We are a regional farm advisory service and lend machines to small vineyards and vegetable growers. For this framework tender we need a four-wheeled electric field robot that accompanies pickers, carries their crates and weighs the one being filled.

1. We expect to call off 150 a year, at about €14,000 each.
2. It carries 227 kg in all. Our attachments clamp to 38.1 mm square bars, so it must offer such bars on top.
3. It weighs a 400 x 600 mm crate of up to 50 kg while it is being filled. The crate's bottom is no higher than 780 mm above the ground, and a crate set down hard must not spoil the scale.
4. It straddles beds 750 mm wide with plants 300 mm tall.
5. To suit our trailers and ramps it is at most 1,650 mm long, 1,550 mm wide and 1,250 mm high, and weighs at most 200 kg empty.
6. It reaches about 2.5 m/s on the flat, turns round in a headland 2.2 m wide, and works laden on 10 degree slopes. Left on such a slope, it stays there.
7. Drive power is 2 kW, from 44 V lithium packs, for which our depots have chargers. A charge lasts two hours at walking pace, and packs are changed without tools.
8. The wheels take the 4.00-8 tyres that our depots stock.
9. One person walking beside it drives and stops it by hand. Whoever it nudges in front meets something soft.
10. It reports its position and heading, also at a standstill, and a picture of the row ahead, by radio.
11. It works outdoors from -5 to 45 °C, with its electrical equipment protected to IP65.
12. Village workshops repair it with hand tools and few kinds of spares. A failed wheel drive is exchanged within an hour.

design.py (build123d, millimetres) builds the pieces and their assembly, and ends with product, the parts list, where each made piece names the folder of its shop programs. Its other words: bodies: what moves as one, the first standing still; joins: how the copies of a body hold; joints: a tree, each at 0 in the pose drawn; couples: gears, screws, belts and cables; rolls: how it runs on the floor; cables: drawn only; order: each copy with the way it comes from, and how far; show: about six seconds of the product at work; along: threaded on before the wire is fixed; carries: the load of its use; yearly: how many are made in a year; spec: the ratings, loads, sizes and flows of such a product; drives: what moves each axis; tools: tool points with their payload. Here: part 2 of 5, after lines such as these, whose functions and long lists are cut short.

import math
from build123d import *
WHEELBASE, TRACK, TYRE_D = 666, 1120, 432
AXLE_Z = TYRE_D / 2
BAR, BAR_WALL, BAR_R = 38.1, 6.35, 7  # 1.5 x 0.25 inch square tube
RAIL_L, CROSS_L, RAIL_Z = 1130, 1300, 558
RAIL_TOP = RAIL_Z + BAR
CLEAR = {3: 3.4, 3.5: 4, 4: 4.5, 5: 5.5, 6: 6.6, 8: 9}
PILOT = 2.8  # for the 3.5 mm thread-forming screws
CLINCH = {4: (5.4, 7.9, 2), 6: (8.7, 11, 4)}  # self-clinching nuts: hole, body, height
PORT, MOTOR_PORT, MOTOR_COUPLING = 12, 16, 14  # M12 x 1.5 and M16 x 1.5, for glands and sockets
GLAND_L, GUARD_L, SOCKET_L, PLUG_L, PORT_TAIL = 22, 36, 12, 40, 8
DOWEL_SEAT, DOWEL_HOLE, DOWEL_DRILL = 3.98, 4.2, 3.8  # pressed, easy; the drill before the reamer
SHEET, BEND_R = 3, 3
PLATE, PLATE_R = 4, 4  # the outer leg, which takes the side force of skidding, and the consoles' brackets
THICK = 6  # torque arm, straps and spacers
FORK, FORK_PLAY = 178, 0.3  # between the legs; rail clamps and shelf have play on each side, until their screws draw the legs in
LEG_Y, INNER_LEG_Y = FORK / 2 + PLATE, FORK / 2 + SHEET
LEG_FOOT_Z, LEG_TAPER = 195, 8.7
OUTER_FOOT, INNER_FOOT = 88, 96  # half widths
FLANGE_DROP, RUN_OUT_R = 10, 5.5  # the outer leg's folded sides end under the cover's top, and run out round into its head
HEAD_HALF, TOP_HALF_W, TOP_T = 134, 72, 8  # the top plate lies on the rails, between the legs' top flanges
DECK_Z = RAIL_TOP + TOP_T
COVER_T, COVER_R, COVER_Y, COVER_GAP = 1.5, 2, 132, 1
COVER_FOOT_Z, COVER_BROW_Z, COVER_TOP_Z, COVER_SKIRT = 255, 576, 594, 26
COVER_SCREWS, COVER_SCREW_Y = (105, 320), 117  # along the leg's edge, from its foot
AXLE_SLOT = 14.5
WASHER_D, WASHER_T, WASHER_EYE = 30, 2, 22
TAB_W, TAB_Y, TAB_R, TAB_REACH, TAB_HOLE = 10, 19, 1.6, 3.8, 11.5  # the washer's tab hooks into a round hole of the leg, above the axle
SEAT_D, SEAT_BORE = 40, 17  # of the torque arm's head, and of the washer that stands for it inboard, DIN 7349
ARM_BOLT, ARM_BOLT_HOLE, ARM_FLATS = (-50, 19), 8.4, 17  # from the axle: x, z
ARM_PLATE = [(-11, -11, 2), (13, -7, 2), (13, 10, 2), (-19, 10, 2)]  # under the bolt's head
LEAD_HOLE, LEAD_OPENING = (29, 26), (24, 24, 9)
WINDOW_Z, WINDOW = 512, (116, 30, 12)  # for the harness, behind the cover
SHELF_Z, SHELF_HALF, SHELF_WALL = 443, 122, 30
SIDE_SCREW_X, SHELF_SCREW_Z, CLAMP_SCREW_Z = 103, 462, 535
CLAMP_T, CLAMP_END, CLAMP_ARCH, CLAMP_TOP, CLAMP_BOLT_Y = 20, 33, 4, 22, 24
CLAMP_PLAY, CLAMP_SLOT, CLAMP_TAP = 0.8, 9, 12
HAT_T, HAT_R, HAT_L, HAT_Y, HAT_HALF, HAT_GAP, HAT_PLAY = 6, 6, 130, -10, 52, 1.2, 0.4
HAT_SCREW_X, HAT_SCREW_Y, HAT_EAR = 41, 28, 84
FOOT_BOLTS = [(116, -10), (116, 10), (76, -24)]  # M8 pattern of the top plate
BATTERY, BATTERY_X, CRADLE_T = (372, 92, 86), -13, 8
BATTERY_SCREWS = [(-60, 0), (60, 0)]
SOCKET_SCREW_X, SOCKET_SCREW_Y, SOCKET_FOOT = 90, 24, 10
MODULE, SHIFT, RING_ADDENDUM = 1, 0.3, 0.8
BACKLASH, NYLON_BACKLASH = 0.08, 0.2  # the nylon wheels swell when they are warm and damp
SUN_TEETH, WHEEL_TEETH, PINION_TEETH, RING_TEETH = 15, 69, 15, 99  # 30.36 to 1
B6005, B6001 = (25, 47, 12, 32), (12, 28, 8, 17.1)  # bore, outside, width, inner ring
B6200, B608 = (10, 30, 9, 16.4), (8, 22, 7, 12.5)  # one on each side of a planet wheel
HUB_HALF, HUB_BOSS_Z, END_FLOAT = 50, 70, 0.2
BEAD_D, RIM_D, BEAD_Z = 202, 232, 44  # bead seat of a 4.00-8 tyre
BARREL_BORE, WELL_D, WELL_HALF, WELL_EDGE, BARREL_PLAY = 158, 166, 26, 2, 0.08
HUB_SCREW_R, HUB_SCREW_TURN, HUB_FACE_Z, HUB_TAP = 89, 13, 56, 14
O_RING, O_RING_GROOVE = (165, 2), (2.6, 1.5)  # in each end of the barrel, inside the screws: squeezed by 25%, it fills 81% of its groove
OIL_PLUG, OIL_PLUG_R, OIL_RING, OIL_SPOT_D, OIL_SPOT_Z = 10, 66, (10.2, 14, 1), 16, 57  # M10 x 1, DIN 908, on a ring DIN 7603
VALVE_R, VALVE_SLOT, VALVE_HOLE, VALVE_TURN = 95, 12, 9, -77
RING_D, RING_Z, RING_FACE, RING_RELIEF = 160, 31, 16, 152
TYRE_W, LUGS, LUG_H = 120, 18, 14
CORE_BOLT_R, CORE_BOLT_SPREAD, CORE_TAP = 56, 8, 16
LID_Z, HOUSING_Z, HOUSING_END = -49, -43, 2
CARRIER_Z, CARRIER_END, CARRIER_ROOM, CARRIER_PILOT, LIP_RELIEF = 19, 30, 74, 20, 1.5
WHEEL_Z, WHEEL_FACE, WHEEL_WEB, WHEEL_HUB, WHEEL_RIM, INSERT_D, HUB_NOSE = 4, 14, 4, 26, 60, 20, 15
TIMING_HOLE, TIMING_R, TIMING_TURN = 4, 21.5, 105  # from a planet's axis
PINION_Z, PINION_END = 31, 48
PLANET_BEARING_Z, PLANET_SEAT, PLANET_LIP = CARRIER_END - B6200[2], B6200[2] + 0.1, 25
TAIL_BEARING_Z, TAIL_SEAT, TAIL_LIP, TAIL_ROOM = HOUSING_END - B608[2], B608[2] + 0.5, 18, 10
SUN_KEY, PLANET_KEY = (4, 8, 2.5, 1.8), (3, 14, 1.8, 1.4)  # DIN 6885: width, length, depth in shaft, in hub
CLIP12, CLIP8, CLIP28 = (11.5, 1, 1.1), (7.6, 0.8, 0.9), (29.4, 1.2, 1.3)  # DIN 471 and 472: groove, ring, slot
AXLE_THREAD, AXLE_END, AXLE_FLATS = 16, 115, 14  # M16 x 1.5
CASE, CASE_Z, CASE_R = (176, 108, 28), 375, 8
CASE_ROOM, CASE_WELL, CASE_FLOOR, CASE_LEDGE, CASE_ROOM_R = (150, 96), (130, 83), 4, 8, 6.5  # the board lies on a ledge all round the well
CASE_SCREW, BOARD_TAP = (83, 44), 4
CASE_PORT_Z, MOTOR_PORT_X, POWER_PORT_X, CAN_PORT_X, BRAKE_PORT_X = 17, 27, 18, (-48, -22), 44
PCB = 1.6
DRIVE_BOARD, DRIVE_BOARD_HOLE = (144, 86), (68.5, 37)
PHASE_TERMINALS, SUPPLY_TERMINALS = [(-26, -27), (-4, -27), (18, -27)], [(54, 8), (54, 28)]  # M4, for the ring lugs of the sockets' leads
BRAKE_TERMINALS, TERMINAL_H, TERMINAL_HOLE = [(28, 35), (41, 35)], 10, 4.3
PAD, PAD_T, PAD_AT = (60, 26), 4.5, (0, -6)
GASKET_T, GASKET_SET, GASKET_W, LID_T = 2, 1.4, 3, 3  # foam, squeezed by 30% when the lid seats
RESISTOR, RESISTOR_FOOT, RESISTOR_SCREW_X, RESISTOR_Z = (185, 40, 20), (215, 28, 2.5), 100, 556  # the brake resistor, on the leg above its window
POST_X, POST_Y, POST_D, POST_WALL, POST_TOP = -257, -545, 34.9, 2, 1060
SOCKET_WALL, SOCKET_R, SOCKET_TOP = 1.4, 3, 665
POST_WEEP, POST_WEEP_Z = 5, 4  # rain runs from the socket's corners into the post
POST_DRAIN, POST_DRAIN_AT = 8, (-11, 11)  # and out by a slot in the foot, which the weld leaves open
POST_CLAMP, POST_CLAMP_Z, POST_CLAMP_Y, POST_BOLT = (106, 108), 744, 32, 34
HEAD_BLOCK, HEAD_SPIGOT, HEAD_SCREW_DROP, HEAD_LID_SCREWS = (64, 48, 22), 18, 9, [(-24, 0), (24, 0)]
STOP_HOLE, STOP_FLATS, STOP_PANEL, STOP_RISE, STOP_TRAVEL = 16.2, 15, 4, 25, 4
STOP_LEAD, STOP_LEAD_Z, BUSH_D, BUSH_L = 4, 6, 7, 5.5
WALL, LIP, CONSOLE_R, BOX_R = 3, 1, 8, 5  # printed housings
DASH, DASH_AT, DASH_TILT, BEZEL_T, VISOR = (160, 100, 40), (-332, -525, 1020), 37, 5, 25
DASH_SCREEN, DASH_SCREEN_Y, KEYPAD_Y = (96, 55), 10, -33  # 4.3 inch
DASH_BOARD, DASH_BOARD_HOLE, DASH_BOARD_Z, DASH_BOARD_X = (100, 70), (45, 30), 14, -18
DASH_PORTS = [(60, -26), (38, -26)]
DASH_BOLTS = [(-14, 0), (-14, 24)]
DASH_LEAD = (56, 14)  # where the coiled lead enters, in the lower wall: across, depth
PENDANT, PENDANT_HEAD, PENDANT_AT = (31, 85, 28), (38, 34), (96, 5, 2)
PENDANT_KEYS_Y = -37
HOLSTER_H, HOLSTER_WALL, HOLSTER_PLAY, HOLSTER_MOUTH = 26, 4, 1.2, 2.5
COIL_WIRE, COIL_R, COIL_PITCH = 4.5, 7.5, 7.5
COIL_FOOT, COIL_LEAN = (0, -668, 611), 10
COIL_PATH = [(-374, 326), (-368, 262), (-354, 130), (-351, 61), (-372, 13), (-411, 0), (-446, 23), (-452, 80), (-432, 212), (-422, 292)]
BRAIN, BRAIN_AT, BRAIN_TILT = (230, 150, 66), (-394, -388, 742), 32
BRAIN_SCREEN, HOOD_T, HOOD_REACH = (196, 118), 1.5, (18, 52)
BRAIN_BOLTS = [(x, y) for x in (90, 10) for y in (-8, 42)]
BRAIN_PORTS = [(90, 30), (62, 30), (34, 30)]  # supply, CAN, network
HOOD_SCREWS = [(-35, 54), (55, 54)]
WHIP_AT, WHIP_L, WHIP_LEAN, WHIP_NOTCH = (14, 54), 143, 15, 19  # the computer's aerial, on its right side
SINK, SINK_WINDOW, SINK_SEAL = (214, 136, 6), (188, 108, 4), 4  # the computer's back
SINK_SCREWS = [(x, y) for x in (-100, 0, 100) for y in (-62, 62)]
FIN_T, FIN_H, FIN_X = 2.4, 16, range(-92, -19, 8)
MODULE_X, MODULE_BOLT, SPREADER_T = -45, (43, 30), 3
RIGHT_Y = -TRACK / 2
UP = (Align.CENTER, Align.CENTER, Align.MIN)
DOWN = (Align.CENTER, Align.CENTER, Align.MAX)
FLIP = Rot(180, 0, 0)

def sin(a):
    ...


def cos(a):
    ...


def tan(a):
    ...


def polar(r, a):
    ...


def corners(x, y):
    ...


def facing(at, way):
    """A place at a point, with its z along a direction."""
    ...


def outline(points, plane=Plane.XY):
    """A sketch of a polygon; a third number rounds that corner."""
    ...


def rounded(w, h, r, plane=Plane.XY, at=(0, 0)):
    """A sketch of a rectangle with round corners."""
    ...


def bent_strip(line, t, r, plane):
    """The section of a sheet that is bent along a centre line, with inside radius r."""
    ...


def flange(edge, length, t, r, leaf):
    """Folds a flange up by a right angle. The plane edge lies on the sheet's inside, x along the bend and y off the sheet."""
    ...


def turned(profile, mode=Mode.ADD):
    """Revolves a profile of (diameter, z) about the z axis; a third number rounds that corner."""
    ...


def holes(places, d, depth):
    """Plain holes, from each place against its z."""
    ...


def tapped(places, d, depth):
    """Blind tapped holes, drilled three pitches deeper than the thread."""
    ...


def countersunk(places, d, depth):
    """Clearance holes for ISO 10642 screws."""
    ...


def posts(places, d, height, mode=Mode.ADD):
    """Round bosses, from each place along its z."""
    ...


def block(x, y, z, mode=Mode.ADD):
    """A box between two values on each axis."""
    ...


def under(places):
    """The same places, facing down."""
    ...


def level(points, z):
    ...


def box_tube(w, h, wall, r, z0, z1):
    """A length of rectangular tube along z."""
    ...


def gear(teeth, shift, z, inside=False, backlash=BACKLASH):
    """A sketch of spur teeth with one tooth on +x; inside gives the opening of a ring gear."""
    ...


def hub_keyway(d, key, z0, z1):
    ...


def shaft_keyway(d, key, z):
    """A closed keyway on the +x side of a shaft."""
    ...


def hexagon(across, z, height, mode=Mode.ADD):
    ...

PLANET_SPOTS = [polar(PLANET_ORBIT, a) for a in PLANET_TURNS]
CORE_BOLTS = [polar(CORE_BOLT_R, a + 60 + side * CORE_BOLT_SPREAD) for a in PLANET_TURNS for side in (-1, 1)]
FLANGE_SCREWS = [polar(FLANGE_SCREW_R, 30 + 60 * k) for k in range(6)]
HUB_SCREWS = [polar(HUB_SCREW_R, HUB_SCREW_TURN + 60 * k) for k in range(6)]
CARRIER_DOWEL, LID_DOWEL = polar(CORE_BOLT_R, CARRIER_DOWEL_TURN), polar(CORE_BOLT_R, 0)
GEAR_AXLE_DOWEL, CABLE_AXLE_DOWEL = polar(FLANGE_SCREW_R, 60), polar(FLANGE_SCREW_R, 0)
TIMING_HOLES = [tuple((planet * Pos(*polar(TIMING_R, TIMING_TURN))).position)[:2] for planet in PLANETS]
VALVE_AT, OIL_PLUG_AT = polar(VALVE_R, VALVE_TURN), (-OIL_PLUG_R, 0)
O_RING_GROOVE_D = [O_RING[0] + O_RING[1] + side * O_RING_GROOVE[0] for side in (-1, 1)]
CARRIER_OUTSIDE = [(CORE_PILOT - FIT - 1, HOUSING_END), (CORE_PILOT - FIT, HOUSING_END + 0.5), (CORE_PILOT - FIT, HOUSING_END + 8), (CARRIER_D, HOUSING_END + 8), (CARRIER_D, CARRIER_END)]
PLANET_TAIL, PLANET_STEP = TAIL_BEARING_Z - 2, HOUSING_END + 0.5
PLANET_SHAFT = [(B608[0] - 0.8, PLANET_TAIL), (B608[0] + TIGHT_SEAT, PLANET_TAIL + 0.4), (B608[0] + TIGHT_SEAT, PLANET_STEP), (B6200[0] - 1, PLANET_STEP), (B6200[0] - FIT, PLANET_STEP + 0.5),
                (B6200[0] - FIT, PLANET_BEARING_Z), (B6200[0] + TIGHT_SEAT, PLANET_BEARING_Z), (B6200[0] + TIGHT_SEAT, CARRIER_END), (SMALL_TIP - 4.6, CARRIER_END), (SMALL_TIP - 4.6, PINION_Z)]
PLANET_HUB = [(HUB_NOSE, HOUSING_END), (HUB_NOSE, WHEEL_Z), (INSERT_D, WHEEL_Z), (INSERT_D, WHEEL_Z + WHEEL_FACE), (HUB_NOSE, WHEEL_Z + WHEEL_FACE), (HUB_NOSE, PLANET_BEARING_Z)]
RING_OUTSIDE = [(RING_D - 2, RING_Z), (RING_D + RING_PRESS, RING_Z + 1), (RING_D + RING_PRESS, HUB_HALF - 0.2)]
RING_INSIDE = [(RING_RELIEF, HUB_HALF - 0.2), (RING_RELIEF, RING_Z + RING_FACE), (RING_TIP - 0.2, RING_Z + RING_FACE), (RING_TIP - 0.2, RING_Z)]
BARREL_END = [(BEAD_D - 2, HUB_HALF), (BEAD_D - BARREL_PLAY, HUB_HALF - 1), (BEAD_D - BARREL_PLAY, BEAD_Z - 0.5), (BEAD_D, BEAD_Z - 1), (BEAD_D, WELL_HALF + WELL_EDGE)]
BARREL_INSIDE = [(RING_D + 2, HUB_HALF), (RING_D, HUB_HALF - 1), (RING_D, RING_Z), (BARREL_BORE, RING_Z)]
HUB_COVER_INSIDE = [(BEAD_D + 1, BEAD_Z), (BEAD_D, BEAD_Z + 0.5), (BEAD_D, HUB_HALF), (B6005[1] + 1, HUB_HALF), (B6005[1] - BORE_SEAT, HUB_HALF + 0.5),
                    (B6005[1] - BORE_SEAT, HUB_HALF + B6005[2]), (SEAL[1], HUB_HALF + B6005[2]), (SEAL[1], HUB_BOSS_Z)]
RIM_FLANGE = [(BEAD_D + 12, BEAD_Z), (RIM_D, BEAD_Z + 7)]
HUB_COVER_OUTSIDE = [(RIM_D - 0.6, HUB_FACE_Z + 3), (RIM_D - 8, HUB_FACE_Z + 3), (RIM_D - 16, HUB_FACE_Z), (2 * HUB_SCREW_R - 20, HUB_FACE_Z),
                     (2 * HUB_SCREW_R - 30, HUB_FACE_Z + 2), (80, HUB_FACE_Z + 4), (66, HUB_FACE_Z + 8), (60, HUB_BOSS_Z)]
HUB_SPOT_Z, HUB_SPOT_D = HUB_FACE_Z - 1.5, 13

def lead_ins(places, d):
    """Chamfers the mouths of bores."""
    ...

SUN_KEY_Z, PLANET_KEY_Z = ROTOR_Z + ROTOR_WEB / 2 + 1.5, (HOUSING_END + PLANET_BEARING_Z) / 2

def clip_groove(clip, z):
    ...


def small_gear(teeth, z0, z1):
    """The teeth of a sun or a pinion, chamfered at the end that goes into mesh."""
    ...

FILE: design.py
def make_planet_shaft():
    """A tooth stands on the keyway's line, here and on the wheel, so that all three planets share the load."""
    with BuildPart() as shaft:
        turned([(0, PLANET_TAIL), *PLANET_SHAFT, (0, PINION_Z)])
        small_gear(PINION_TEETH, PINION_Z, PINION_END)
        clip_groove(CLIP8, TAIL_BEARING_Z)
        shaft_keyway(B6200[0], PLANET_KEY, PLANET_KEY_Z)
    return shaft.part


def make_planet_hub():
    """Knurled, so that the nylon wheel that is moulded round it can't turn. It spaces the two bearings."""
    with BuildPart() as hub:
        turned([*PLANET_HUB, (B6200[0] + 1, PLANET_BEARING_Z), (B6200[0], PLANET_BEARING_Z - 0.5), (B6200[0], HOUSING_END)])
        hub_keyway(B6200[0], PLANET_KEY, HOUSING_END, PLANET_BEARING_Z)
    return hub.part


def planet_pockets():
    """Core out both sides of a planet wheel, down to its web."""
    side = (WHEEL_FACE - WHEEL_WEB) / 2
    for z, way in ((WHEEL_Z, 1), (WHEEL_Z + WHEEL_FACE, -1)):
        turned([(WHEEL_HUB, z), (WHEEL_RIM, z), (WHEEL_RIM - 1.5, z + way * side, 1.2), (WHEEL_HUB + 1.5, z + way * side, 1.2)], Mode.SUBTRACT)
    holes(level([polar(TIMING_R, TIMING_TURN)], WHEEL_Z + WHEEL_FACE), TIMING_HOLE, WHEEL_FACE)


def make_planet_wheel():
    """A keyed pin in the mould times teeth and timing hole from the hub's keyway, and so does the hob's arbor."""
    with BuildPart() as wheel:
        extrude(gear(WHEEL_TEETH, -SHIFT, WHEEL_Z, backlash=NYLON_BACKLASH), amount=WHEEL_FACE, dir=(0, 0, 1))
        planet_pockets()
        holes([Pos(0, 0, WHEEL_Z + WHEEL_FACE)], INSERT_D, WHEEL_FACE)
    return wheel.part


CARRIER_CLEARING, CARRIER_SEAT_Z = 96, CARRIER_Z + 6.5


def make_planet_carrier():
    """A plate on three posts that stand between the planet wheels. Three pins through the timing holes of plate and wheels
    hold the planets in step while sun and ring go on; they are drawn out before the inboard cover is fitted."""
    with BuildPart() as carrier:
        turned([*CARRIER_OUTSIDE, (CARRIER_PILOT + 1, CARRIER_END), (CARRIER_PILOT, CARRIER_END - 0.5), (CARRIER_PILOT, CARRIER_Z),
                (CARRIER_CLEARING, CARRIER_Z), (CARRIER_CLEARING, HOUSING_END)])
        holes(level(PLANET_SPOTS, CARRIER_Z), CARRIER_ROOM, CARRIER_Z - HOUSING_END)
        holes(level(PLANET_SPOTS, CARRIER_END), PLANET_LIP, CARRIER_END - CARRIER_Z)
        holes(level(PLANET_SPOTS, CARRIER_END), B6200[1], PLANET_SEAT)
        lead_ins(level(PLANET_SPOTS, CARRIER_END), B6200[1])
        holes(level(TIMING_HOLES, CARRIER_END), TIMING_HOLE, CARRIER_END - CARRIER_Z)
        holes(level([GEAR_AXLE_DOWEL], CARRIER_END), DOWEL_HOLE, CARRIER_END - CARRIER_Z)
        holes(level([CARRIER_DOWEL], CARRIER_END), DOWEL_SEAT, CARRIER_END - HOUSING_END)
        holes(level(FLANGE_SCREWS, CARRIER_END), CLEAR[6], CARRIER_END - CARRIER_Z)
        holes(level(FLANGE_SCREWS, CARRIER_SEAT_Z), 11, CARRIER_SEAT_Z - CARRIER_Z)
        tapped([p * FLIP for p in level(CORE_BOLTS, HOUSING_END)], 6, CORE_TAP)
    return carrier.part


def make_ring_gear():
    """With hardened teeth; knurled outside, so that it stays fast when the barrel is hot."""
    with BuildPart() as ring:
        turned([*RING_OUTSIDE, *RING_INSIDE])
        extrude(gear(RING_TEETH, SHIFT, RING_Z, inside=True), amount=RING_FACE, dir=(0, 0, 1), mode=Mode.SUBTRACT)
    return ring.part


def make_rim_barrel():
    with BuildPart() as barrel:
        half = [*BARREL_END, (BEAD_D - 2 * WELL_EDGE, WELL_HALF), (WELL_D, WELL_HALF)]
        turned([*half, *[(d, -z) for d, z in half[::-1]], (BARREL_BORE, -HUB_HALF), *BARREL_INSIDE[::-1]])
        tapped(level(HUB_SCREWS, HUB_HALF) + [FLIP * p for p in level(HUB_SCREWS, HUB_HALF)], 6, HUB_TAP)
        for end in (-1, 1):  # the O-rings' grooves
            (inner, outer), floor = O_RING_GROOVE_D, end * (HUB_HALF - O_RING_GROOVE[1])
            turned([(inner, floor), (outer, floor), (outer, end * HUB_HALF), (inner, end * HUB_HALF)], Mode.SUBTRACT)
        with BuildSketch(Plane.XY.offset(WELL_HALF)):  # the valve lies in this slot
            with Locations(Rot(0, 0, VALVE_TURN) * Pos(VALVE_R + 10, 0)):
                SlotCenterToCenter(20, VALVE_SLOT)
        extrude(amount=HUB_HALF, mode=Mode.SUBTRACT)
    return barrel.part


def make_hub_cover():
    """Carries a main bearing, its seal and one flange of the rim; both sides share it. It closes on an O-ring, and comes off only with the tyre let down."""
    with BuildPart() as cover:
        turned([*HUB_COVER_INSIDE[::-1], *RIM_FLANGE, *HUB_COVER_OUTSIDE])
        holes(level(HUB_SCREWS, HUB_BOSS_Z), CLEAR[6], HUB_BOSS_Z - HUB_HALF)
        holes(level(HUB_SCREWS, HUB_BOSS_Z), HUB_SPOT_D, HUB_BOSS_Z - HUB_SPOT_Z)
        holes(level([VALVE_AT], HUB_BOSS_Z), VALVE_HOLE, HUB_BOSS_Z - HUB_HALF)  # for the valve
        holes(level([OIL_PLUG_AT], HUB_BOSS_Z), OIL_SPOT_D, HUB_BOSS_Z - OIL_SPOT_Z)
        holes(level([OIL_PLUG_AT], OIL_SPOT_Z), OIL_PLUG, OIL_SPOT_Z - HUB_HALF)
    return cover.part


def tyre_section(side_wall, crown, foot):
    """Half a section, from the bead over the side wall to the crown, and its mirror image."""
    with BuildSketch(Plane.XZ) as section:
        with BuildLine():
            for s in (1, -1):
                Polyline(*[(r, s * z) for r, z in foot])
                ThreePointArc(*[(r, s * z) for r, z in (foot[-1], *side_wall)])
            ThreePointArc(side_wall[-1], (crown, 0), (side_wall[-1][0], -side_wall[-1][1]))
            Line(foot[0], (foot[0][0], -foot[0][1]))
        make_face()
    return section.sketch


TYRE_FLOOR = AXLE_Z - LUG_H
TYRE_INSIDE = ((150, TYRE_W / 2 - 7), (TYRE_FLOOR - 21, 43)), TYRE_FLOOR - 7


def make_tyre():
    """Chevron lugs from the middle of the tread over each shoulder."""
    bead = [(BEAD_D / 2, BEAD_Z), *[(d / 2, z) for d, z in RIM_FLANGE]]
    with BuildPart() as lug:
        revolve(tyre_section(((182, TYRE_W / 2 + 1), (math.sqrt(AXLE_Z ** 2 - 55 ** 2), 55)), AXLE_Z, [(154, 50), (160, TYRE_W / 2 - 4)]), Axis.Z)
        extrude(outline([(-38, -7), (-20, -10), (6, 22), (26, 46), (30, 70), (-2, 70), (-3, 45), (-16, 26)], Plane.YZ.offset(150)), amount=80, mode=Mode.INTERSECT)
    with BuildPart() as tyre:
        revolve(tyre_section(((150, TYRE_W / 2 - 1), (TYRE_FLOOR - 17, 48)), TYRE_FLOOR, bead), Axis.Z)
        sides = [lug.part, lug.part.mirror(Plane.XY)]
        add([sides[k % 2].rotate(Axis.Z, k * 180 / LUGS) for k in range(2 * LUGS)])
        revolve(tyre_section(*TYRE_INSIDE, [(BEAD_D / 2 - 1, 32), (BEAD_D / 2 + 16, 43)]), Axis.Z, mode=Mode.SUBTRACT)
    return tyre.part


def make_inner_tube():
    (wide, shoulder), crown = TYRE_INSIDE
    with BuildPart() as tube:
        for inset, mode in ((0.4, Mode.ADD), (2, Mode.SUBTRACT)):
            revolve(tyre_section(((wide[0], wide[1] - inset), (shoulder[0] - inset, shoulder[1] - inset)), crown - inset,
                                 [(BEAD_D / 2 + inset, 32 - inset), (BEAD_D / 2 + 16, 43 - inset)]), Axis.Z, mode=mode)
        with Locations(Rot(0, 0, VALVE_TURN) * Pos(VALVE_R, 0, 14)):  # bent valve with its cap
            Cylinder(4, HUB_BOSS_Z - 14, align=UP)
            with Locations((1.5, 0, 1)):
                Box(11, 9, 9)
    return tube.part


# ================================================================ wheel module
SIDE_SCREWS = [(side * SIDE_SCREW_X, z) for z in (SHELF_SCREW_Z, CLAMP_SCREW_Z) for side in (-1, 1)]
CLAMP_BOLTS, CLAMP_HOLES = corners(SIDE_SCREW_X, CLAMP_BOLT_Y), [(0, -CLAMP_BOLT_Y), (0, CLAMP_BOLT_Y)]
HAT_SCREWS = corners(HAT_SCREW_X, HAT_SCREW_Y)
CASE_SCREWS = corners(*CASE_SCREW)
BRACE_HALF = FORK / 2 - FORK_PLAY  # of shelf and rail clamps
SHELF_SCREWS = [facing((x, y, SHELF_SCREW_Z - SHELF_Z), (0, y, 0)) for x, y in corners(SIDE_SCREW_X, BRACE_HALF)]
CLAMP_TAPS = [facing((0, y, CLAMP_SCREW_Z - RAIL_Z), (0, y, 0)) for y in (-BRACE_HALF, BRACE_HALF)]
PLATE_TAPS = CLAMP_BOLTS + [(x, y + HAT_Y) for x, y in HAT_SCREWS] + [(side * x, y) for x, y in FOOT_BOLTS for side in (-1, 1)]
RESISTOR_SCREWS = [(-RESISTOR_SCREW_X, 0), (RESISTOR_SCREW_X, 0)]
CASE_TAPS, RESISTOR_TAPS = [[facing((x, -LEG_Y, middle + z), (0, -1, 0)) for x, z in screws] for middle, screws in ((CASE_Z, CASE_SCREWS), (RESISTOR_Z, RESISTOR_SCREWS))]


def leg_half(foot, z):
    return foot + (z - LEG_FOOT_Z) * tan(LEG_TAPER)


def leg_edge(side, inset, along, y):
    """A point on the outer leg's slanted side: inset from its outside, along it from the foot."""
    return Vector(side * (OUTER_FOOT - inset * cos(LEG_TAPER) + along * sin(LEG_TAPER)), y, LEG_FOOT_Z + inset * sin(LEG_TAPER) + along * cos(LEG_TAPER))


def edge_normal(side):
    return Vector(side * cos(LEG_TAPER), 0, -sin(LEG_TAPER))


def side_flanges(inset, y, way, start, end, t, r, leaf):
    """Folds both slanted sides of a plate at y toward way; leaf is (along the edge, from the bend)."""
    for side in (-1, 1):
        along = edge_normal(side).cross(Vector(0, way, 0))
        first = start if along.Z > 0 else end
        edge = Plane(origin=leg_edge(side, inset, first, y), x_dir=along, z_dir=(0, way, 0))
        flange(edge, end - start, t, r, [(abs(p[0] - first), *p[1:]) for p in leaf])


def leg_head(side, t, r):
    """The flange that lies on the rail."""
    edge = Plane(origin=(-side * HEAD_HALF, side * FORK / 2, RAIL_TOP - r), x_dir=(side, 0, 0), z_dir=(0, -side, 0))
    reach = FORK / 2 - r - TOP_HALF_W
    flange(edge, 2 * HEAD_HALF, t, r, [(0, 0), (2 * HEAD_HALF, 0), (2 * HEAD_HALF, reach), (0, reach)])


def leg_holes(y):
    """The axle's slot, open downward; a hole for its washer's tab; holes for the shelf; slots in which the rail clamps rise."""
    with BuildSketch(Plane.XZ.offset(-y)) as openings:
        with Locations((0, AXLE_Z)):
            Circle(AXLE_THREAD / 2 + 0.05)
            Rectangle(AXLE_SLOT, 60, align=(Align.CENTER, Align.MAX))
            Rectangle(AXLE_SLOT, 120, mode=Mode.INTERSECT)
        with Locations((0, AXLE_Z + TAB_Y + TAB_R + WASHER_T / 2)):
            Circle(TAB_HOLE / 2)
        with Locations(*SIDE_SCREWS[:2]):
            Circle(CLEAR[6] / 2)
        with Locations(*SIDE_SCREWS[2:]):
            SlotOverall(CLAMP_SLOT, CLEAR[6], rotation=90)
    extrude(openings.sketch, amount=PLATE, both=True, mode=Mode.SUBTRACT)


def make_outer_leg():
    inset, depth = PLATE_R + PLATE, COVER_Y - LEG_Y - PLATE_R
    brow, top = [(z - LEG_FOOT_Z) / cos(LEG_TAPER) for z in (COVER_BROW_Z, COVER_TOP_Z - FLANGE_DROP)]
    low, high = leg_edge(1, inset, 0, 0), leg_edge(1, inset, top, 0)
    half = [(low.X, low.Z), (high.X, high.Z), (HEAD_HALF, high.Z, RUN_OUT_R), (HEAD_HALF, RAIL_TOP - PLATE_R)]
    with BuildPart() as leg:
        face = Plane.XZ.offset(FORK / 2)
        extrude(outline(half + [(-x, *rest) for x, *rest in half[::-1]], face), amount=PLATE)
        side_flanges(inset, -LEG_Y, -1, 0, top, PLATE, PLATE_R, [(0, 0), (top, 0), (top, depth - top + brow), (brow, depth), (0, depth, 8)])
        leg_head(-1, PLATE, PLATE_R)
        leg_holes(-FORK / 2)
        holes([facing((ARM_BOLT[0], -LEG_Y, AXLE_Z + ARM_BOLT[1]), (0, -1, 0))], ARM_BOLT_HOLE, PLATE)
        holes(CASE_TAPS + RESISTOR_TAPS, 4, PLATE)
        extrude(rounded(*LEAD_OPENING, face, (LEAD_HOLE[0], AXLE_Z + LEAD_HOLE[1])), amount=PLATE, mode=Mode.SUBTRACT)
        extrude(rounded(*WINDOW, face, (0, WINDOW_Z)), amount=PLATE, mode=Mode.SUBTRACT)
        countersunk(COVER_SCREW_PLACES, 4, PLATE)
    return leg.part


COVER_SCREW_PLACES = [facing(leg_edge(side, 0, along, -COVER_SCREW_Y), edge_normal(side)) for side in (-1, 1) for along in COVER_SCREWS]


def make_inner_leg():
    brow, bend = COVER_BROW_Z - 6, RAIL_TOP - BEND_R
    half = [(INNER_FOOT - 12, LEG_FOOT_Z), (leg_half(INNER_FOOT, LEG_FOOT_Z + 16), LEG_FOOT_Z + 16), (leg_half(INNER_FOOT, brow), brow), (HEAD_HALF + 4, bend - 2), (HEAD_HALF, bend - 2), (HEAD_HALF, bend)]
    with BuildPart() as leg:
        extrude(outline(half + [(-x, z) for x, z in half[::-1]], Plane.XZ.offset(-INNER_LEG_Y)), amount=SHEET)
        leg_head(1, SHEET, BEND_R)
        leg_holes(INNER_LEG_Y)
    return leg.part


def make_top_plate():
    with BuildPart() as plate:
        extrude(rounded(2 * HEAD_HALF, 2 * TOP_HALF_W, 4), amount=TOP_T)
        holes(level(PLATE_TAPS, TOP_T), 8, TOP_T)
    return plate.part


def make_shelf():
    y = BRACE_HALF - SHEET / 2
    with BuildPart() as shelf:
        extrude(bent_strip([(-y, SHELF_WALL), (-y, SHEET / 2), (y, SHEET / 2), (y, SHELF_WALL)], SHEET, BEND_R, Plane.YZ), amount=SHELF_HALF, both=True)
        holes(SHELF_SCREWS, CLINCH[6][0], SHEET)
        holes(level(BATTERY_SCREWS, SHEET), CLEAR[5], SHEET)
        holes(level(corners(SOCKET_SCREW_X, SOCKET_SCREW_Y), SHEET), CLEAR[5], SHEET)
    return shelf.part


def rail_clamp_blank():
    rise, spring = FORK / 2 - BAR - CLAMP_PLAY, CLAMP_BOLT_Y + 8
    half = [(spring, -CLAMP_ARCH), (spring + CLAMP_END - CLAMP_ARCH, -CLAMP_END, 6), (BRACE_HALF, -CLAMP_END), (BRACE_HALF, 0), (rise, 0, BAR_R - 1), (rise, CLAMP_TOP, 6)]
    with BuildPart() as blank:
        extrude(outline(half + [(-y, *rest) for y, *rest in half[::-1]], Plane.YZ), amount=CLAMP_T / 2, both=True)
    return blank.part


def make_rail_clamp():
    """An arch over the battery. Two bolts draw it up under both rails; then its screws in the legs are tightened, and it braces the fork."""
    blank = rail_clamp_blank()
    with BuildPart() as clamp:
        add(blank)
        tapped(CLAMP_TAPS, 6, CLAMP_TAP)
        holes(level(CLAMP_HOLES, CLAMP_TOP), CLEAR[8], CLAMP_TOP + CLAMP_ARCH)
    return clamp.part


def make_module_cover():
    inset, y = PLATE + COVER_R + COVER_T, COVER_T / 2 - COVER_Y
    rise = COVER_TOP_Z - COVER_T / 2 - COVER_BROW_Z
    start, end = [(z - LEG_FOOT_Z - inset * sin(LEG_TAPER)) / cos(LEG_TAPER) for z in (COVER_FOOT_Z, COVER_BROW_Z - 5)]
    low, high = leg_edge(1, inset, start, 0), leg_edge(1, inset, end, 0)
    half = [(low.X, low.Z), (high.X, high.Z), (high.X, COVER_TOP_Z + 5)]
    skirt = COVER_SKIRT - COVER_R - COVER_T
    with BuildPart() as cover:
        extrude(bent_strip([(y, COVER_FOOT_Z), (y, COVER_BROW_Z), (y + rise, COVER_BROW_Z + rise), (-LEG_Y - COVER_GAP, COVER_BROW_Z + rise)], COVER_T, COVER_R, Plane.YZ), amount=150, both=True)
        extrude(outline(half + [(-x, z) for x, z in half[::-1]], Plane.XZ), amount=2 * COVER_Y, mode=Mode.INTERSECT)
        side_flanges(inset, COVER_T - COVER_Y, 1, start, end, COVER_T, COVER_R, [(start, 0), (end, 0), (end, skirt, 4), (start, skirt, 4)])
        holes(COVER_SCREW_PLACES, CLINCH[4][0], PLATE + COVER_T)
    return cover.part


def double_d(d, across, turn=0):
    with BuildSketch() as opening:
        Circle(d / 2)
        Rectangle(across, 2 * d, rotation=turn, mode=Mode.INTERSECT)
    return opening.sketch

def make_torque_arm():
    """Clamped between the steps of the axle's flats and the leg. Quenched and tempered, as its flats bear the motor's whole torque if the axle nuts come loose."""
    with BuildPart() as arm:
        with BuildSketch():
            with Locations(Rot(0, 0, math.degrees(math.atan2(ARM_BOLT[1], ARM_BOLT[0])))):
                SlotCenterPoint((math.hypot(*ARM_BOLT) / 2, 0), (0, 0), 26)
            Circle(SEAT_D / 2)
        extrude(amount=THICK)
        extrude(double_d(B6005[0] + 0.4, ARM_FLATS + 0.3, 90), amount=THICK, mode=Mode.SUBTRACT)
        holes(level([ARM_BOLT], THICK), ARM_BOLT_HOLE, THICK)
    return arm.part


def make_torque_arm_plate():
    with BuildPart() as plate:
        extrude(outline(ARM_PLATE), amount=SHEET)
        holes([Pos(0, 0, SHEET)], ARM_BOLT_HOLE, SHEET)
    return plate.part


def make_axle_washer():
    """Keyed to the axle's flats, with an eye that hangs under the leg. Its tab keeps the axle in its slot, even under a slack nut."""
    with BuildPart() as washer:
        with BuildSketch():
            Circle(WASHER_D / 2)
            SlotCenterPoint((0, -WASHER_EYE / 2), (0, -WASHER_EYE), 13)
            Rectangle(TAB_W, TAB_Y, align=(Align.CENTER, Align.MIN))
        extrude(amount=WASHER_T)
        flange(Plane(origin=(TAB_W / 2, TAB_Y, 0), x_dir=(-1, 0, 0), z_dir=(0, 0, -1)), TAB_W, WASHER_T, TAB_R,
               [(0, 0), (TAB_W, 0), (TAB_W, TAB_REACH - TAB_R), (0, TAB_REACH - TAB_R)])
        extrude(double_d(AXLE_THREAD + 0.4, AXLE_SLOT), amount=WASHER_T, mode=Mode.SUBTRACT)
        holes(level([(0, -WASHER_EYE)], WASHER_T), 6, WASHER_T)
    return washer.part


def make_frame_bar(length):
    with BuildPart() as bar:
        box_tube(BAR, BAR, BAR_WALL, BAR_R, -length / 2, length / 2)
    return bar.part


def make_side_rail():
    return make_frame_bar(RAIL_L)


def make_cross_bar():
    return make_frame_bar(CROSS_L)


def make_hat_clamp():
    """Bears on the cross bar, with its ears clear of the top plate."""
    x, low, high = BAR / 2 + HAT_PLAY + HAT_T / 2, HAT_GAP + HAT_T / 2, BAR + HAT_T / 2
    root = x + HAT_T / 2 + HAT_R + 2
    half = [(root, -HAT_L / 2), (root, -HAT_EAR / 2, 3), (HAT_HALF, -HAT_EAR / 2, 8), (HAT_HALF, HAT_EAR / 2, 8), (root, HAT_EAR / 2, 3), (root, HAT_L / 2)]
    with BuildPart() as clamp:
        extrude(bent_strip([(-HAT_HALF, low), (-x, low), (-x, high), (x, high), (x, low), (HAT_HALF, low)], HAT_T, HAT_R, Plane.XZ), amount=HAT_L / 2, both=True)
        extrude(outline(half + [(-p[0], *p[1:]) for p in half[::-1]]), amount=2 * BAR, mode=Mode.INTERSECT)
        countersunk(level(HAT_SCREWS, HAT_GAP + HAT_T), 8, HAT_T)
    return clamp.part


def tee_rail(x0, x1, z, play, mode):
    block((x0, x1), (-15 - play, 15 + play), (z, z + 4), mode)
    block((x0, x1), (-22 - play, 22 + play), (z + 3 - play, z + 7 + play), mode)


def make_battery_cradle():
    """The rail that the pack slides on, with the contacts and the lock at its front end."""
    front = BATTERY_X + BATTERY[0] / 2
    with BuildPart() as cradle:
        block((-SHELF_HALF, front), (-30, 30), (0, CRADLE_T))
        tee_rail(-SHELF_HALF, front, CRADLE_T, 0, Mode.ADD)
        extrude(rounded(64, 58, 8, Plane.YZ.offset(front), (0, 29)), amount=26)
        posts([facing((front + 13, -32, 32), (0, -1, 0))], 16, 3)
        holes(level(BATTERY_SCREWS, CRADLE_T), 5, CRADLE_T)
    return cradle.part


def make_battery():
    length, width, height = BATTERY
    with BuildPart() as pack:
        extrude(rounded(width, height, 14, Plane.YZ, (0, height / 2)), amount=length / 2, both=True)
        extrude(outline([(-length / 2, 0, 6), (length / 2, 0), (length / 2, 62), (length / 2 - 50, height), (60 - length / 2, height), (-length / 2, 52, 10)], Plane.XZ),
                amount=width, both=True, mode=Mode.INTERSECT)
        tee_rail(-SHELF_HALF - BATTERY_X - 1, length / 2, 0, 0.15, Mode.SUBTRACT)
    return pack.part


# ================================================================ motor controller
CASE_PORTS = [facing((x, side * CASE[1] / 2, CASE_PORT_Z), (0, side, 0)) for x, side in ((MOTOR_PORT_X, -1), *[(x, 1) for x in (POWER_PORT_X, *CAN_PORT_X, BRAKE_PORT_X)])]


CASE_REBATE = (CASE_ROOM[0] + 2 * GASKET_W, CASE_ROOM[1] + 2 * GASKET_W, CASE_ROOM_R + GASKET_W)


def make_controller_case():
    with BuildPart() as case:
        extrude(rounded(*CASE[:2], CASE_R), amount=CASE[2])
        extrude(rounded(*CASE_REBATE, Plane.XY.offset(CASE[2])), amount=-GASKET_SET, mode=Mode.SUBTRACT)
        extrude(rounded(*CASE_ROOM, CASE_ROOM_R, Plane.XY.offset(CASE_LEDGE)), amount=CASE[2], mode=Mode.SUBTRACT)
        extrude(rounded(*CASE_WELL, CASE_ROOM_R, Plane.XY.offset(CASE_FLOOR)), amount=CASE[2], mode=Mode.SUBTRACT)
        holes(level(CASE_SCREWS, CASE[2]), CLEAR[4], CASE[2])
        tapped(level(corners(*DRIVE_BOARD_HOLE), CASE_LEDGE), 3, BOARD_TAP)
        holes(CASE_PORTS[:1], MOTOR_PORT, PORT_TAIL)
        holes(CASE_PORTS[1:], PORT, PORT_TAIL)
    return case.part


def make_controller_lid():
    with BuildPart() as lid:
        extrude(rounded(*CASE[:2], CASE_R), amount=LID_T)
        holes(level(CASE_SCREWS, LID_T), CLEAR[4], LID_T)
    return lid.part


def make_controller_gasket():
    with BuildPart() as gasket:
        extrude(rounded(*CASE_REBATE), amount=GASKET_T)
        extrude(rounded(*CASE_ROOM, CASE_ROOM_R), amount=GASKET_T, mode=Mode.SUBTRACT)
    return gasket.part


def make_thermal_pad():
    with BuildPart() as pad:
        extrude(rounded(*PAD, 2), amount=PAD_T)
    return pad.part


def make_drive_board():
    with BuildPart() as board:
        extrude(rounded(*DRIVE_BOARD, 3), amount=PCB)
        holes(level(corners(*DRIVE_BOARD_HOLE), PCB), 3.2, PCB)
        holes(level(PHASE_TERMINALS + SUPPLY_TERMINALS + BRAKE_TERMINALS, PCB), TERMINAL_HOLE, PCB)
    return board.part


def make_brake_resistor():
    """Wire-wound, in a ribbed aluminium case; it lies on heat paste, and the leg is its sink."""
    length, width, height = RESISTOR
    with BuildPart() as resistor:
        Box(length, width, height, align=UP)
        extrude(rounded(*RESISTOR_FOOT[:2], 3), amount=RESISTOR_FOOT[2])
        with Locations((0, 0, height)):
            with GridLocations(0, 5, 1, 7):
                Box(length, 2.5, 1.5, align=DOWN, mode=Mode.SUBTRACT)
        holes(level(RESISTOR_SCREWS, RESISTOR_FOOT[2]), CLEAR[4], RESISTOR_FOOT[2])
    return resistor.part


# ================================================================ control post
POST_Z = DECK_Z + TOP_T
POST_IN_MODULE = (POST_X + WHEELBASE / 2, POST_Y - RIGHT_Y)
POST_BOLTS = corners(POST_BOLT, POST_BOLT)
POST_FOOT_BOLTS, POST_FOOT_RELIEFS = [[(x - POST_IN_MODULE[0], y - POST_IN_MODULE[1]) for x, y in points] for points in (FOOT_BOLTS, CLAMP_BOLTS[2:])]
POST_WEEPS = [facing((*polar(POST_D / 2, a), POST_WEEP_Z), (*polar(1, a), 0)) for a in range(45, 360, 90)]


def console(at, tilt):
    """A display's place: its back face, leaning from upright; x toward the right side, z out of the screen."""
    return Plane(origin=at, x_dir=(0, -1, 0), z_dir=(-cos(tilt), 0, sin(tilt)))


DASH_PLANE, BRAIN_PLANE = console(DASH_AT, DASH_TILT), console(BRAIN_AT, BRAIN_TILT)


def make_post_foot():
    with BuildPart() as foot:
        extrude(outline([(-23, -52, 6), (53, -52, 6), (53, 26, 6), (-23, 26, 3)]), amount=TOP_T)
        holes(level(POST_FOOT_BOLTS, TOP_T), CLEAR[8], TOP_T)
        holes(level(POST_FOOT_RELIEFS, TOP_T), CLEAR[8], TOP_T)  # over the tips of the rail bolts
        x, y = POST_DRAIN_AT
        holes([Pos(x, y, TOP_T)], POST_DRAIN, TOP_T)
        block((x - POST_DRAIN / 2, x + POST_DRAIN / 2), (y, BAR), (0, TOP_T), Mode.SUBTRACT)
    return foot.part


def make_post_socket():
    with BuildPart() as socket:
        box_tube(BAR, BAR, SOCKET_WALL, SOCKET_R, 0, SOCKET_TOP - POST_Z)
    return socket.part


def make_control_post():
    length = POST_TOP - POST_Z
    with BuildPart() as post:
        turned([(POST_D - 2 * POST_WALL, 0), (POST_D, 0), (POST_D, length), (POST_D - 2 * POST_WALL, length)])
        holes([facing((0, POST_D / 2, length - HEAD_SCREW_DROP), (0, 1, 0))], PILOT, 6)
        holes(POST_WEEPS, POST_WEEP, 2 * POST_WALL)
    return post.part


def make_post_clamp():
    """A channel whose notched flanges bear on the post; two are bolted together round it."""
    y, z = POST_CLAMP_Y - SHEET / 2, POST_CLAMP[1] / 2 - SHEET / 2
    with BuildPart() as clamp:
        extrude(bent_strip([(2, -z), (y, -z), (y, z), (2, z)], SHEET, BEND_R, Plane.YZ), amount=POST_CLAMP[0] / 2, both=True)
        holes([Pos(0, 0, POST_CLAMP[1])], POST_D, 2 * POST_CLAMP[1])
        holes([facing((x, POST_CLAMP_Y, z), (0, 1, 0)) for x, z in POST_BOLTS], CLEAR[8], SHEET)
    return clamp.part


def console_bracket(plane, y, low, high, web, reach, bolts):
    """A plate on y that stands behind a console, with a flange on its back from low to high; web: the plate's other corners."""
    on_back = lambda up: plane.from_local_coords((0, up, -PLATE - PLATE_R))
    a, b = on_back(low), on_back(high)
    extrude(outline([(a.X, a.Z), (b.X, b.Z), *web], Plane.XZ.offset(-y - PLATE)), amount=PLATE)
    along = plane.z_dir.cross(Vector(0, 1, 0))
    first = a if along.dot(b - a) > 0 else b
    flange(Plane(origin=(first.X, y + PLATE, first.Z), x_dir=along, z_dir=(0, 1, 0)), high - low, PLATE, PLATE_R,
           [(0, 0), (high - low, 0), (high - low, reach, 6), (0, reach, 6)])
    holes([plane.location * Pos(x, up, 0) for x, up in bolts], CLEAR[5], PLATE)


def make_dashboard_bracket():
    x = POST_X - POST_D / 2
    with BuildPart() as bracket:
        console_bracket(DASH_PLANE, POST_Y - PLATE / 2, -12, 38, [(x - 20, 1050), (x, 1050), (x, 1008), (x - 28, 1008), (x - 44, 996)], 42, DASH_BOLTS)
    return bracket.part


def make_computer_bracket():
    y, x, z = POST_Y + POST_CLAMP_Y, POST_X - POST_BOLT, POST_CLAMP_Z
    with BuildPart() as bracket:
        console_bracket(BRAIN_PLANE.offset(-SINK[2]), y, -24, 58, [(x - 56, z + 50), (x + 16, z + 50, 6), (x + 16, z - 50, 6), (x - 46, z - 50), (x - 84, z - 30)], 126, BRAIN_BOLTS)
        extrude(outline([(x - 36, z + 10, 3), (x - 36, z - 30, 3), (x - 56, z - 14, 3)], Plane.XZ.offset(-y)), amount=-PLATE, mode=Mode.SUBTRACT)
        holes([facing((x, y + PLATE, z + side * POST_BOLT), (0, 1, 0)) for side in (-1, 1)], CLEAR[8], PLATE)
    return bracket.part


HEAD_LEAD = facing((0, HEAD_BLOCK[1] / 2, STOP_LEAD_Z), (0, 1, 0))


def make_post_head():
    """Caps the post and houses the stop button's contacts."""
    length, width, height = *HEAD_BLOCK[:2], HEAD_BLOCK[2] - STOP_PANEL
    bore = POST_D - 2 * POST_WALL - 0.6
    with BuildPart() as head:
        extrude(rounded(length, width, 6), amount=height)
        chamfer(head.edges().group_by(Axis.Z)[-1], 0.8)
        turned([(0, 0), (bore, 0), (bore, 1 - HEAD_SPIGOT), (bore - 2, -HEAD_SPIGOT), (0, -HEAD_SPIGOT)])
        holes([Pos(0, 0, height)], bore - 7, height + HEAD_SPIGOT)
        holes(level(HEAD_LID_SCREWS, height), PILOT, 13)
        holes([facing((0, POST_D / 2, -HEAD_SCREW_DROP), (0, 1, 0))], CLEAR[3.5], 8)
        holes([HEAD_LEAD], BUSH_D, width / 2)
    return head.part


def make_post_head_lid():
    """The stop button is tightened and wired on it at the bench; the hole's flats keep the button from turning when it is reset."""
    with BuildPart() as lid:
        extrude(rounded(*HEAD_BLOCK[:2], 6), amount=-STOP_PANEL)
        chamfer(lid.edges().group_by(Axis.Z)[-1], 2)
        extrude(double_d(STOP_HOLE, STOP_FLATS + 0.3), amount=-STOP_PANEL, mode=Mode.SUBTRACT)
        holes(level(HEAD_LID_SCREWS, 0), CLEAR[3.5], STOP_PANEL)
    return lid.part


def make_stop_button_body():
    """With its two normally closed contacts."""
    with BuildPart() as body:
        turned([(0, -24), (14.5, -24), (14.5, -9.5), (16, -9.5), (16, 0), (20, 0), (20, 4), (18.5, 5), (13.4, 5), (13.4, -STOP_TRAVEL), (0, -STOP_TRAVEL)])
        for side in (-1, 1):
            block((side * STOP_FLATS / 2, side * 10), (-10, 10), (-24, 0), Mode.SUBTRACT)
        with Locations((0, 0, -24)):
            with GridLocations(5, 8, 2, 2):
                Box(2.8, 0.5, 6, align=DOWN)
    return body.part


def make_stop_button_head():
    with BuildPart() as head:
        turned([(0, 0), (13.2, 0), (13.2, 11), (28, 11), (30, 12), (30, STOP_RISE - 3), (26, STOP_RISE - 0.5), (0, STOP_RISE)])
    return head.part


def make_stop_button_nut():
    with BuildPart() as nut:
        hexagon(19, -STOP_PANEL - 4, 4)
        holes([Pos(0, 0, -STOP_PANEL)], 16, 4)
    return nut.part


def case_screws(size):
    return corners(size[0] / 2 - 6, size[1] / 2 - 6)


def tub(size, r):
    """An open printed case with a screw boss in each corner. Its lid seats on a lip, inside which the gasket lies."""
    extrude(rounded(*size[:2], r), amount=size[2])
    extrude(rounded(size[0] - 2 * WALL, size[1] - 2 * WALL, r - WALL + 1, Plane.XY.offset(WALL)), amount=size[2], mode=Mode.SUBTRACT)
    posts(level(case_screws(size), WALL), 10, size[2] - WALL)
    extrude(rounded(size[0] - 2 * LIP, size[1] - 2 * LIP, r - LIP, Plane.XY.offset(size[2])), amount=-GASKET_SET, mode=Mode.SUBTRACT)
    holes(level(case_screws(size), size[2]), PILOT, 13)


def tub_gasket(size, r):
    """Runs round the wall, and round each screw."""
    with BuildPart() as gasket:
        with BuildSketch():
            RectangleRounded(size[0] - 2 * LIP, size[1] - 2 * LIP, r - LIP)
            with BuildSketch(mode=Mode.SUBTRACT):
                Rectangle(size[0] - 2 * (LIP + GASKET_W), size[1] - 2 * (LIP + GASKET_W))
                with Locations(*case_screws(size)):
                    Circle(5, mode=Mode.SUBTRACT)
            with Locations(*case_screws(size)):
                Circle(CLEAR[3.5] / 2, mode=Mode.SUBTRACT)
        extrude(amount=GASKET_T)
    return gasket.part


def insert_bosses(points):
    """For M5 inserts that are set from the back."""
    posts(level(points, WALL), 13, 9)
    holes([p * FLIP for p in level(points, 0)], 6, 10)


def bezel(size, r, screen, rise):
    extrude(rounded(*size[:2], r), amount=BEZEL_T)
    extrude(rounded(*screen, 2, at=(0, rise)), amount=BEZEL_T, mode=Mode.SUBTRACT)
    holes(level(case_screws(size), BEZEL_T), CLEAR[3.5], BEZEL_T)


DASH_BOARD_HOLES = [(x + DASH_BOARD_X, y) for x, y in corners(*DASH_BOARD_HOLE)]
DASH_STOP_LEAD = (-40, 41)
LEFT_STOP_LEAD = facing((-52, -DASH[1] / 2, 28), (0, -1, 0))  # from the left post, through the lower wall
DASH_GLAND, PENDANT_GLAND = facing((DASH_LEAD[0], -DASH[1] / 2, DASH_LEAD[1]), (0, -1, 0)), facing((0, -PENDANT[1], PENDANT[2] / 2), (0, -1, 0))


def holster():
    """A pocket for the pendant, with a flared mouth and a slit for its lead."""
    x, top, back = PENDANT_AT
    side, right, front = DASH[0] / 2, DASH[0] / 2 + PENDANT[0] + HOLSTER_PLAY, back + PENDANT[2] + WALL + HOLSTER_PLAY
    pocket = lambda y, flare: outline([(side, back - flare), (right + flare, back - flare), (right + flare, front + flare), (side, front + flare)], Plane.XZ.offset(-y))
    block((side - 1, right + HOLSTER_WALL), (top - HOLSTER_H, top), (back - HOLSTER_WALL, front + HOLSTER_WALL))
    extrude(pocket(top, 0), amount=HOLSTER_H, mode=Mode.SUBTRACT)
    loft([pocket(top - 2 * HOLSTER_MOUTH, 0), pocket(top, HOLSTER_MOUTH)], mode=Mode.SUBTRACT)
    block((x - 7, x + 7), (top - HOLSTER_H, top), (back, DASH[2]), Mode.SUBTRACT)


def make_dashboard_case():
    with BuildPart() as case:
        tub(DASH, CONSOLE_R)
        insert_bosses(DASH_BOLTS)
        posts(level(DASH_BOARD_HOLES, WALL), 8, DASH_BOARD_Z - WALL)
        holes(level(DASH_BOARD_HOLES, DASH_BOARD_Z), PILOT, 10)
        holes(level(DASH_PORTS, WALL), PORT, WALL)
        holes(level([DASH_STOP_LEAD], WALL), BUSH_D, WALL)
        holes([DASH_GLAND], PORT, WALL)
        holes([LEFT_STOP_LEAD], BUSH_D, WALL)
        holster()
    return case.part


def make_dashboard_gasket():
    return tub_gasket(DASH, CONSOLE_R)


def make_dashboard_bezel():
    """With a visor against the sun."""
    y = DASH[1] / 2
    with BuildPart() as front:
        bezel(DASH, CONSOLE_R, DASH_SCREEN, DASH_SCREEN_Y)
        block((8 - DASH[0] / 2, DASH[0] / 2 - 8), (y - 2, y), (BEZEL_T, BEZEL_T + VISOR))
        block((-44, -34), (KEYPAD_Y - 1, KEYPAD_Y + 1), (0, BEZEL_T), Mode.SUBTRACT)  # for the keypad's tail
        for side in (-1, 1):
            extrude(outline([(y - 1, BEZEL_T), (y - 1, BEZEL_T + VISOR), (y - 12, BEZEL_T + VISOR), (0, BEZEL_T)], Plane.YZ.offset(side * (DASH[0] / 2 - 13))), amount=1.2, both=True)
    return front.part


def make_screen(size):
    """Cover glass, panel and driver; it lies behind the bezel."""
    with BuildPart() as screen:
        extrude(rounded(size[0] + 10, size[1] + 10, 2), amount=-5)
        block((-20, 20), (-10, 10), (-7, -5))
    return screen.part


def make_keypad():
    with BuildPart() as keypad:
        extrude(rounded(110, 18, 3), amount=0.8)
        posts(level([(21 * k, 0) for k in range(-2, 3)], 0.8), 12, 1)
    return keypad.part


def make_dashboard_board():
    with BuildPart() as board:
        extrude(rounded(*DASH_BOARD, 3), amount=PCB)
        holes(level(corners(*DASH_BOARD_HOLE), PCB), 3.7, PCB)
    return board.part


STICK_AT, STICK_BASE = (3.5, 17), 20
PENDANT_SCREWS = [(0, -8), (0, 22 - PENDANT[1])]


def pendant_outline(inset, z):
    left, right, wide = inset - PENDANT[0] / 2, PENDANT[0] / 2 - inset, PENDANT_HEAD[0] - PENDANT[0] / 2 - inset
    foot, top = inset - PENDANT[1], PENDANT_HEAD[1] - inset
    return outline([(left, foot, 6 - inset), (right, foot, 6 - inset), (right, inset), (wide, inset), (wide, top, 7 - inset), (left, top, 7 - inset)], Plane.XY.offset(z))


def make_pendant_case():
    with BuildPart() as case:
        extrude(pendant_outline(0, 0), amount=PENDANT[2])
        extrude(pendant_outline(WALL, WALL), amount=PENDANT[2], mode=Mode.SUBTRACT)
        posts(level(PENDANT_SCREWS, WALL), 8, PENDANT[2] - WALL)
        holes(level(PENDANT_SCREWS, PENDANT[2]), PILOT, 13)
        x, y, half = *STICK_AT, STICK_BASE / 2
        block((x - half - 2.3, x + half + 2.3), (y - half - 2.3, y + half + 2.3), (WALL, PENDANT[2] - 12))  # seat of the joystick
        block((x - half - 0.2, x + half + 0.2), (y - half - 0.2, y + half + 0.2), (PENDANT[2] - 18, PENDANT[2]), Mode.SUBTRACT)
        holes([PENDANT_GLAND], PORT, WALL)
    return case.part


def make_pendant_lid():
    with BuildPart() as lid:
        extrude(pendant_outline(0, 0), amount=WALL)
        holes(level([STICK_AT], WALL), 15, WALL)
        holes(level(PENDANT_SCREWS, WALL), CLEAR[3.5], WALL)
        block((-3, 3), (PENDANT_KEYS_Y - 1.5, PENDANT_KEYS_Y + 1.5), (0, WALL), Mode.SUBTRACT)  # for the keys' tail
    return lid.part


def make_pendant_keys():
    """Start and speed."""
    with BuildPart() as keys:
        extrude(rounded(12, 36, 3), amount=0.8)
        posts(level([(0, -9), (0, 9)], 0.8), 10, 1)
    return keys.part


def make_joystick():
    with BuildPart() as stick:
        Box(STICK_BASE, STICK_BASE, 18, align=DOWN)
        turned([(0, 0), (14, 0), (13, 6), (7, 10), (7, 16), (14, 18), (14, 21), (0, 22)])
    return stick.part


PENDANT_PLACE = DASH_PLANE.location * Pos(*PENDANT_AT)
COIL_GLANDS = [DASH_PLANE.location * DASH_GLAND, PENDANT_PLACE * PENDANT_GLAND]


def make_coiled_lead():
    """As it hangs, from the dashboard down to the module and up to the pendant; each half turn is an arc."""
    down, hang = -DASH_PLANE.y_dir, Plane(origin=COIL_FOOT, x_dir=(1, 0, 0), z_dir=(0, -cos(COIL_LEAN), sin(COIL_LEAN)))
    axis = Edge.make_spline([hang.from_local_coords((x, y, 0)) for x, y in COIL_PATH])
    halves = 2 * round(axis.length / COIL_PITCH)
    crests = [axis.position_at(k / halves) + axis.tangent_at(k / halves).cross(hang.z_dir) * COIL_R * (-1) ** k for k in range(halves + 1)]
    start, end = [place.position - down * PORT_TAIL for place in COIL_GLANDS]
    held = down * (PORT_TAIL + GUARD_L + 1)
    with BuildPart() as lead:
        with BuildLine() as path:
            Line(start, start + held)
            Spline(start + held, crests[0], tangents=(down, hang.z_dir))
            for k in range(halves):
                TangentArc(crests[k], crests[k + 1], tangent=hang.z_dir * (-1) ** k)
            Spline(crests[-1], end + held, tangents=(hang.z_dir, -down))
            Line(end + held, end)
        with BuildSketch(Plane(origin=start, z_dir=down)):
            Circle(COIL_WIRE / 2)
        sweep(path=path.line)
    return lead.part


BRAIN_PORT_PLACES = [facing((x, -BRAIN[1] / 2, z), (0, -1, 0)) for x, z in BRAIN_PORTS]
WHIP_PORT = Pos(BRAIN[0] / 2, *WHIP_AT) * Rot(0, 90, 0)
HOOD_SCREW_PLACES = [facing((side * (BRAIN[0] / 2 + HOOD_T), y, z), (side, 0, 0)) for side in (-1, 1) for y, z in HOOD_SCREWS]


MODULE_BOLTS = [(MODULE_X + x, y) for x, y in corners(*MODULE_BOLT)]
SINK_REBATE = (SINK_WINDOW[0] + 2 * SINK_SEAL, SINK_WINDOW[1] + 2 * SINK_SEAL, SINK_WINDOW[2] + SINK_SEAL)
SINK_SECTION = [(SINK[0] / 2, -SINK[2]), (SINK[0] / 2, 0), (-SINK[0] / 2, 0), (-SINK[0] / 2, -SINK[2]),
                *[(x + side * FIN_T / 2, -SINK[2] - drop) for x in FIN_X for side, drop in ((-1, 0), (-1, FIN_H), (1, FIN_H), (1, 0))]]


def make_computer_heat_sink():
    """The case's back: the module is bolted to its inside, and the bracket beside its upright fins."""
    with BuildPart() as sink:
        extrude(outline(SINK_SECTION, Plane.XZ), amount=SINK[1] / 2, both=True)
        holes(level(SINK_SCREWS, 0), CLEAR[3.5], SINK[2])
        holes(level(MODULE_BOLTS, 0), 4, SINK[2])
        holes(level(BRAIN_BOLTS, 0), 5, SINK[2])
    return sink.part


def make_heat_sink_gasket():
    with BuildPart() as gasket:
        extrude(rounded(*SINK_REBATE), amount=GASKET_T)
        extrude(rounded(*SINK_WINDOW), amount=GASKET_T, mode=Mode.SUBTRACT)
    return gasket.part


def make_computer_case():
    with BuildPart() as case:
        tub(BRAIN, CONSOLE_R)
        extrude(rounded(*SINK[:2], CONSOLE_R, Plane.XY.offset(WALL)), amount=WALL)  # a stiff rim round the heat sink's window
        posts(level(SINK_SCREWS, WALL), 8, 10)
        holes(under(level(SINK_SCREWS, 0)), PILOT, 11.5)
        extrude(rounded(*SINK_WINDOW), amount=2 * WALL, mode=Mode.SUBTRACT)
        extrude(rounded(*SINK_REBATE), amount=GASKET_SET, mode=Mode.SUBTRACT)
        holes([*BRAIN_PORT_PLACES, WHIP_PORT], PORT, WALL)
        for x in (-78, -26, 26, 78):  # raised windows over the radio aerials
            extrude(rounded(40, 30, 4, Plane.XZ.offset(-BRAIN[1] / 2), (x, 22)), amount=-4, taper=20)
        for side in (-1, 1):
            for y in (-20, 0, 20, 40):  # ribs on the sides
                block((side * BRAIN[0] / 2, side * (BRAIN[0] / 2 + 1.5)), (y - 2, y + 2), (8, 34))
        posts([p * Pos(0, 0, -HOOD_T - WALL) * FLIP for p in HOOD_SCREW_PLACES], 8, 8)
        holes(HOOD_SCREW_PLACES, PILOT, HOOD_T + WALL + 6)
    return case.part


def make_computer_gasket():
    return tub_gasket(BRAIN, CONSOLE_R)


def make_computer_bezel():
    with BuildPart() as front:
        bezel(BRAIN, CONSOLE_R, BRAIN_SCREEN, 0)
    return front.part


def make_computer_module():
    """Heat spreader, processor module, carrier board and its sockets."""
    with BuildPart() as module:
        extrude(rounded(96, 72, 3), amount=SPREADER_T)
        block((-30, 30), (-25, 25), (SPREADER_T, 12))
        extrude(rounded(72, 72, 3, Plane.XY.offset(12)), amount=PCB)
        block((22, 36), (-30, 30), (12 + PCB, 27))
        holes(level(corners(*MODULE_BOLT), SPREADER_T), CLEAR[4], SPREADER_T)
    return module.part


def make_sun_hood():
    x, y, front = BRAIN[0] / 2 + HOOD_T / 2, BRAIN[1] / 2 + 1.5 * HOOD_T, BRAIN[2] + BEZEL_T
    with BuildPart() as hood:
        extrude(bent_strip([(-x, -y), (-x, y), (x, y), (x, -y)], HOOD_T, COVER_R, Plane.XY), amount=2 * front)
        extrude(outline([(y + 2, 44), (y + 2, front + HOOD_REACH[0]), (y - 6, front + HOOD_REACH[0]), (10 - y, front + HOOD_REACH[1], 4), (4 - y, front - 8), (22 - y, 44)], Plane.YZ),
                amount=BRAIN[0], both=True, mode=Mode.INTERSECT)
        holes(HOOD_SCREW_PLACES, CLEAR[3.5], HOOD_T)
        with BuildSketch(Plane(WHIP_PORT)) as notch:
            SlotCenterPoint((WHIP_NOTCH, 0), (0, 0), WHIP_NOTCH)
        extrude(notch.sketch, amount=HOOD_T, mode=Mode.SUBTRACT)
    return hood.part
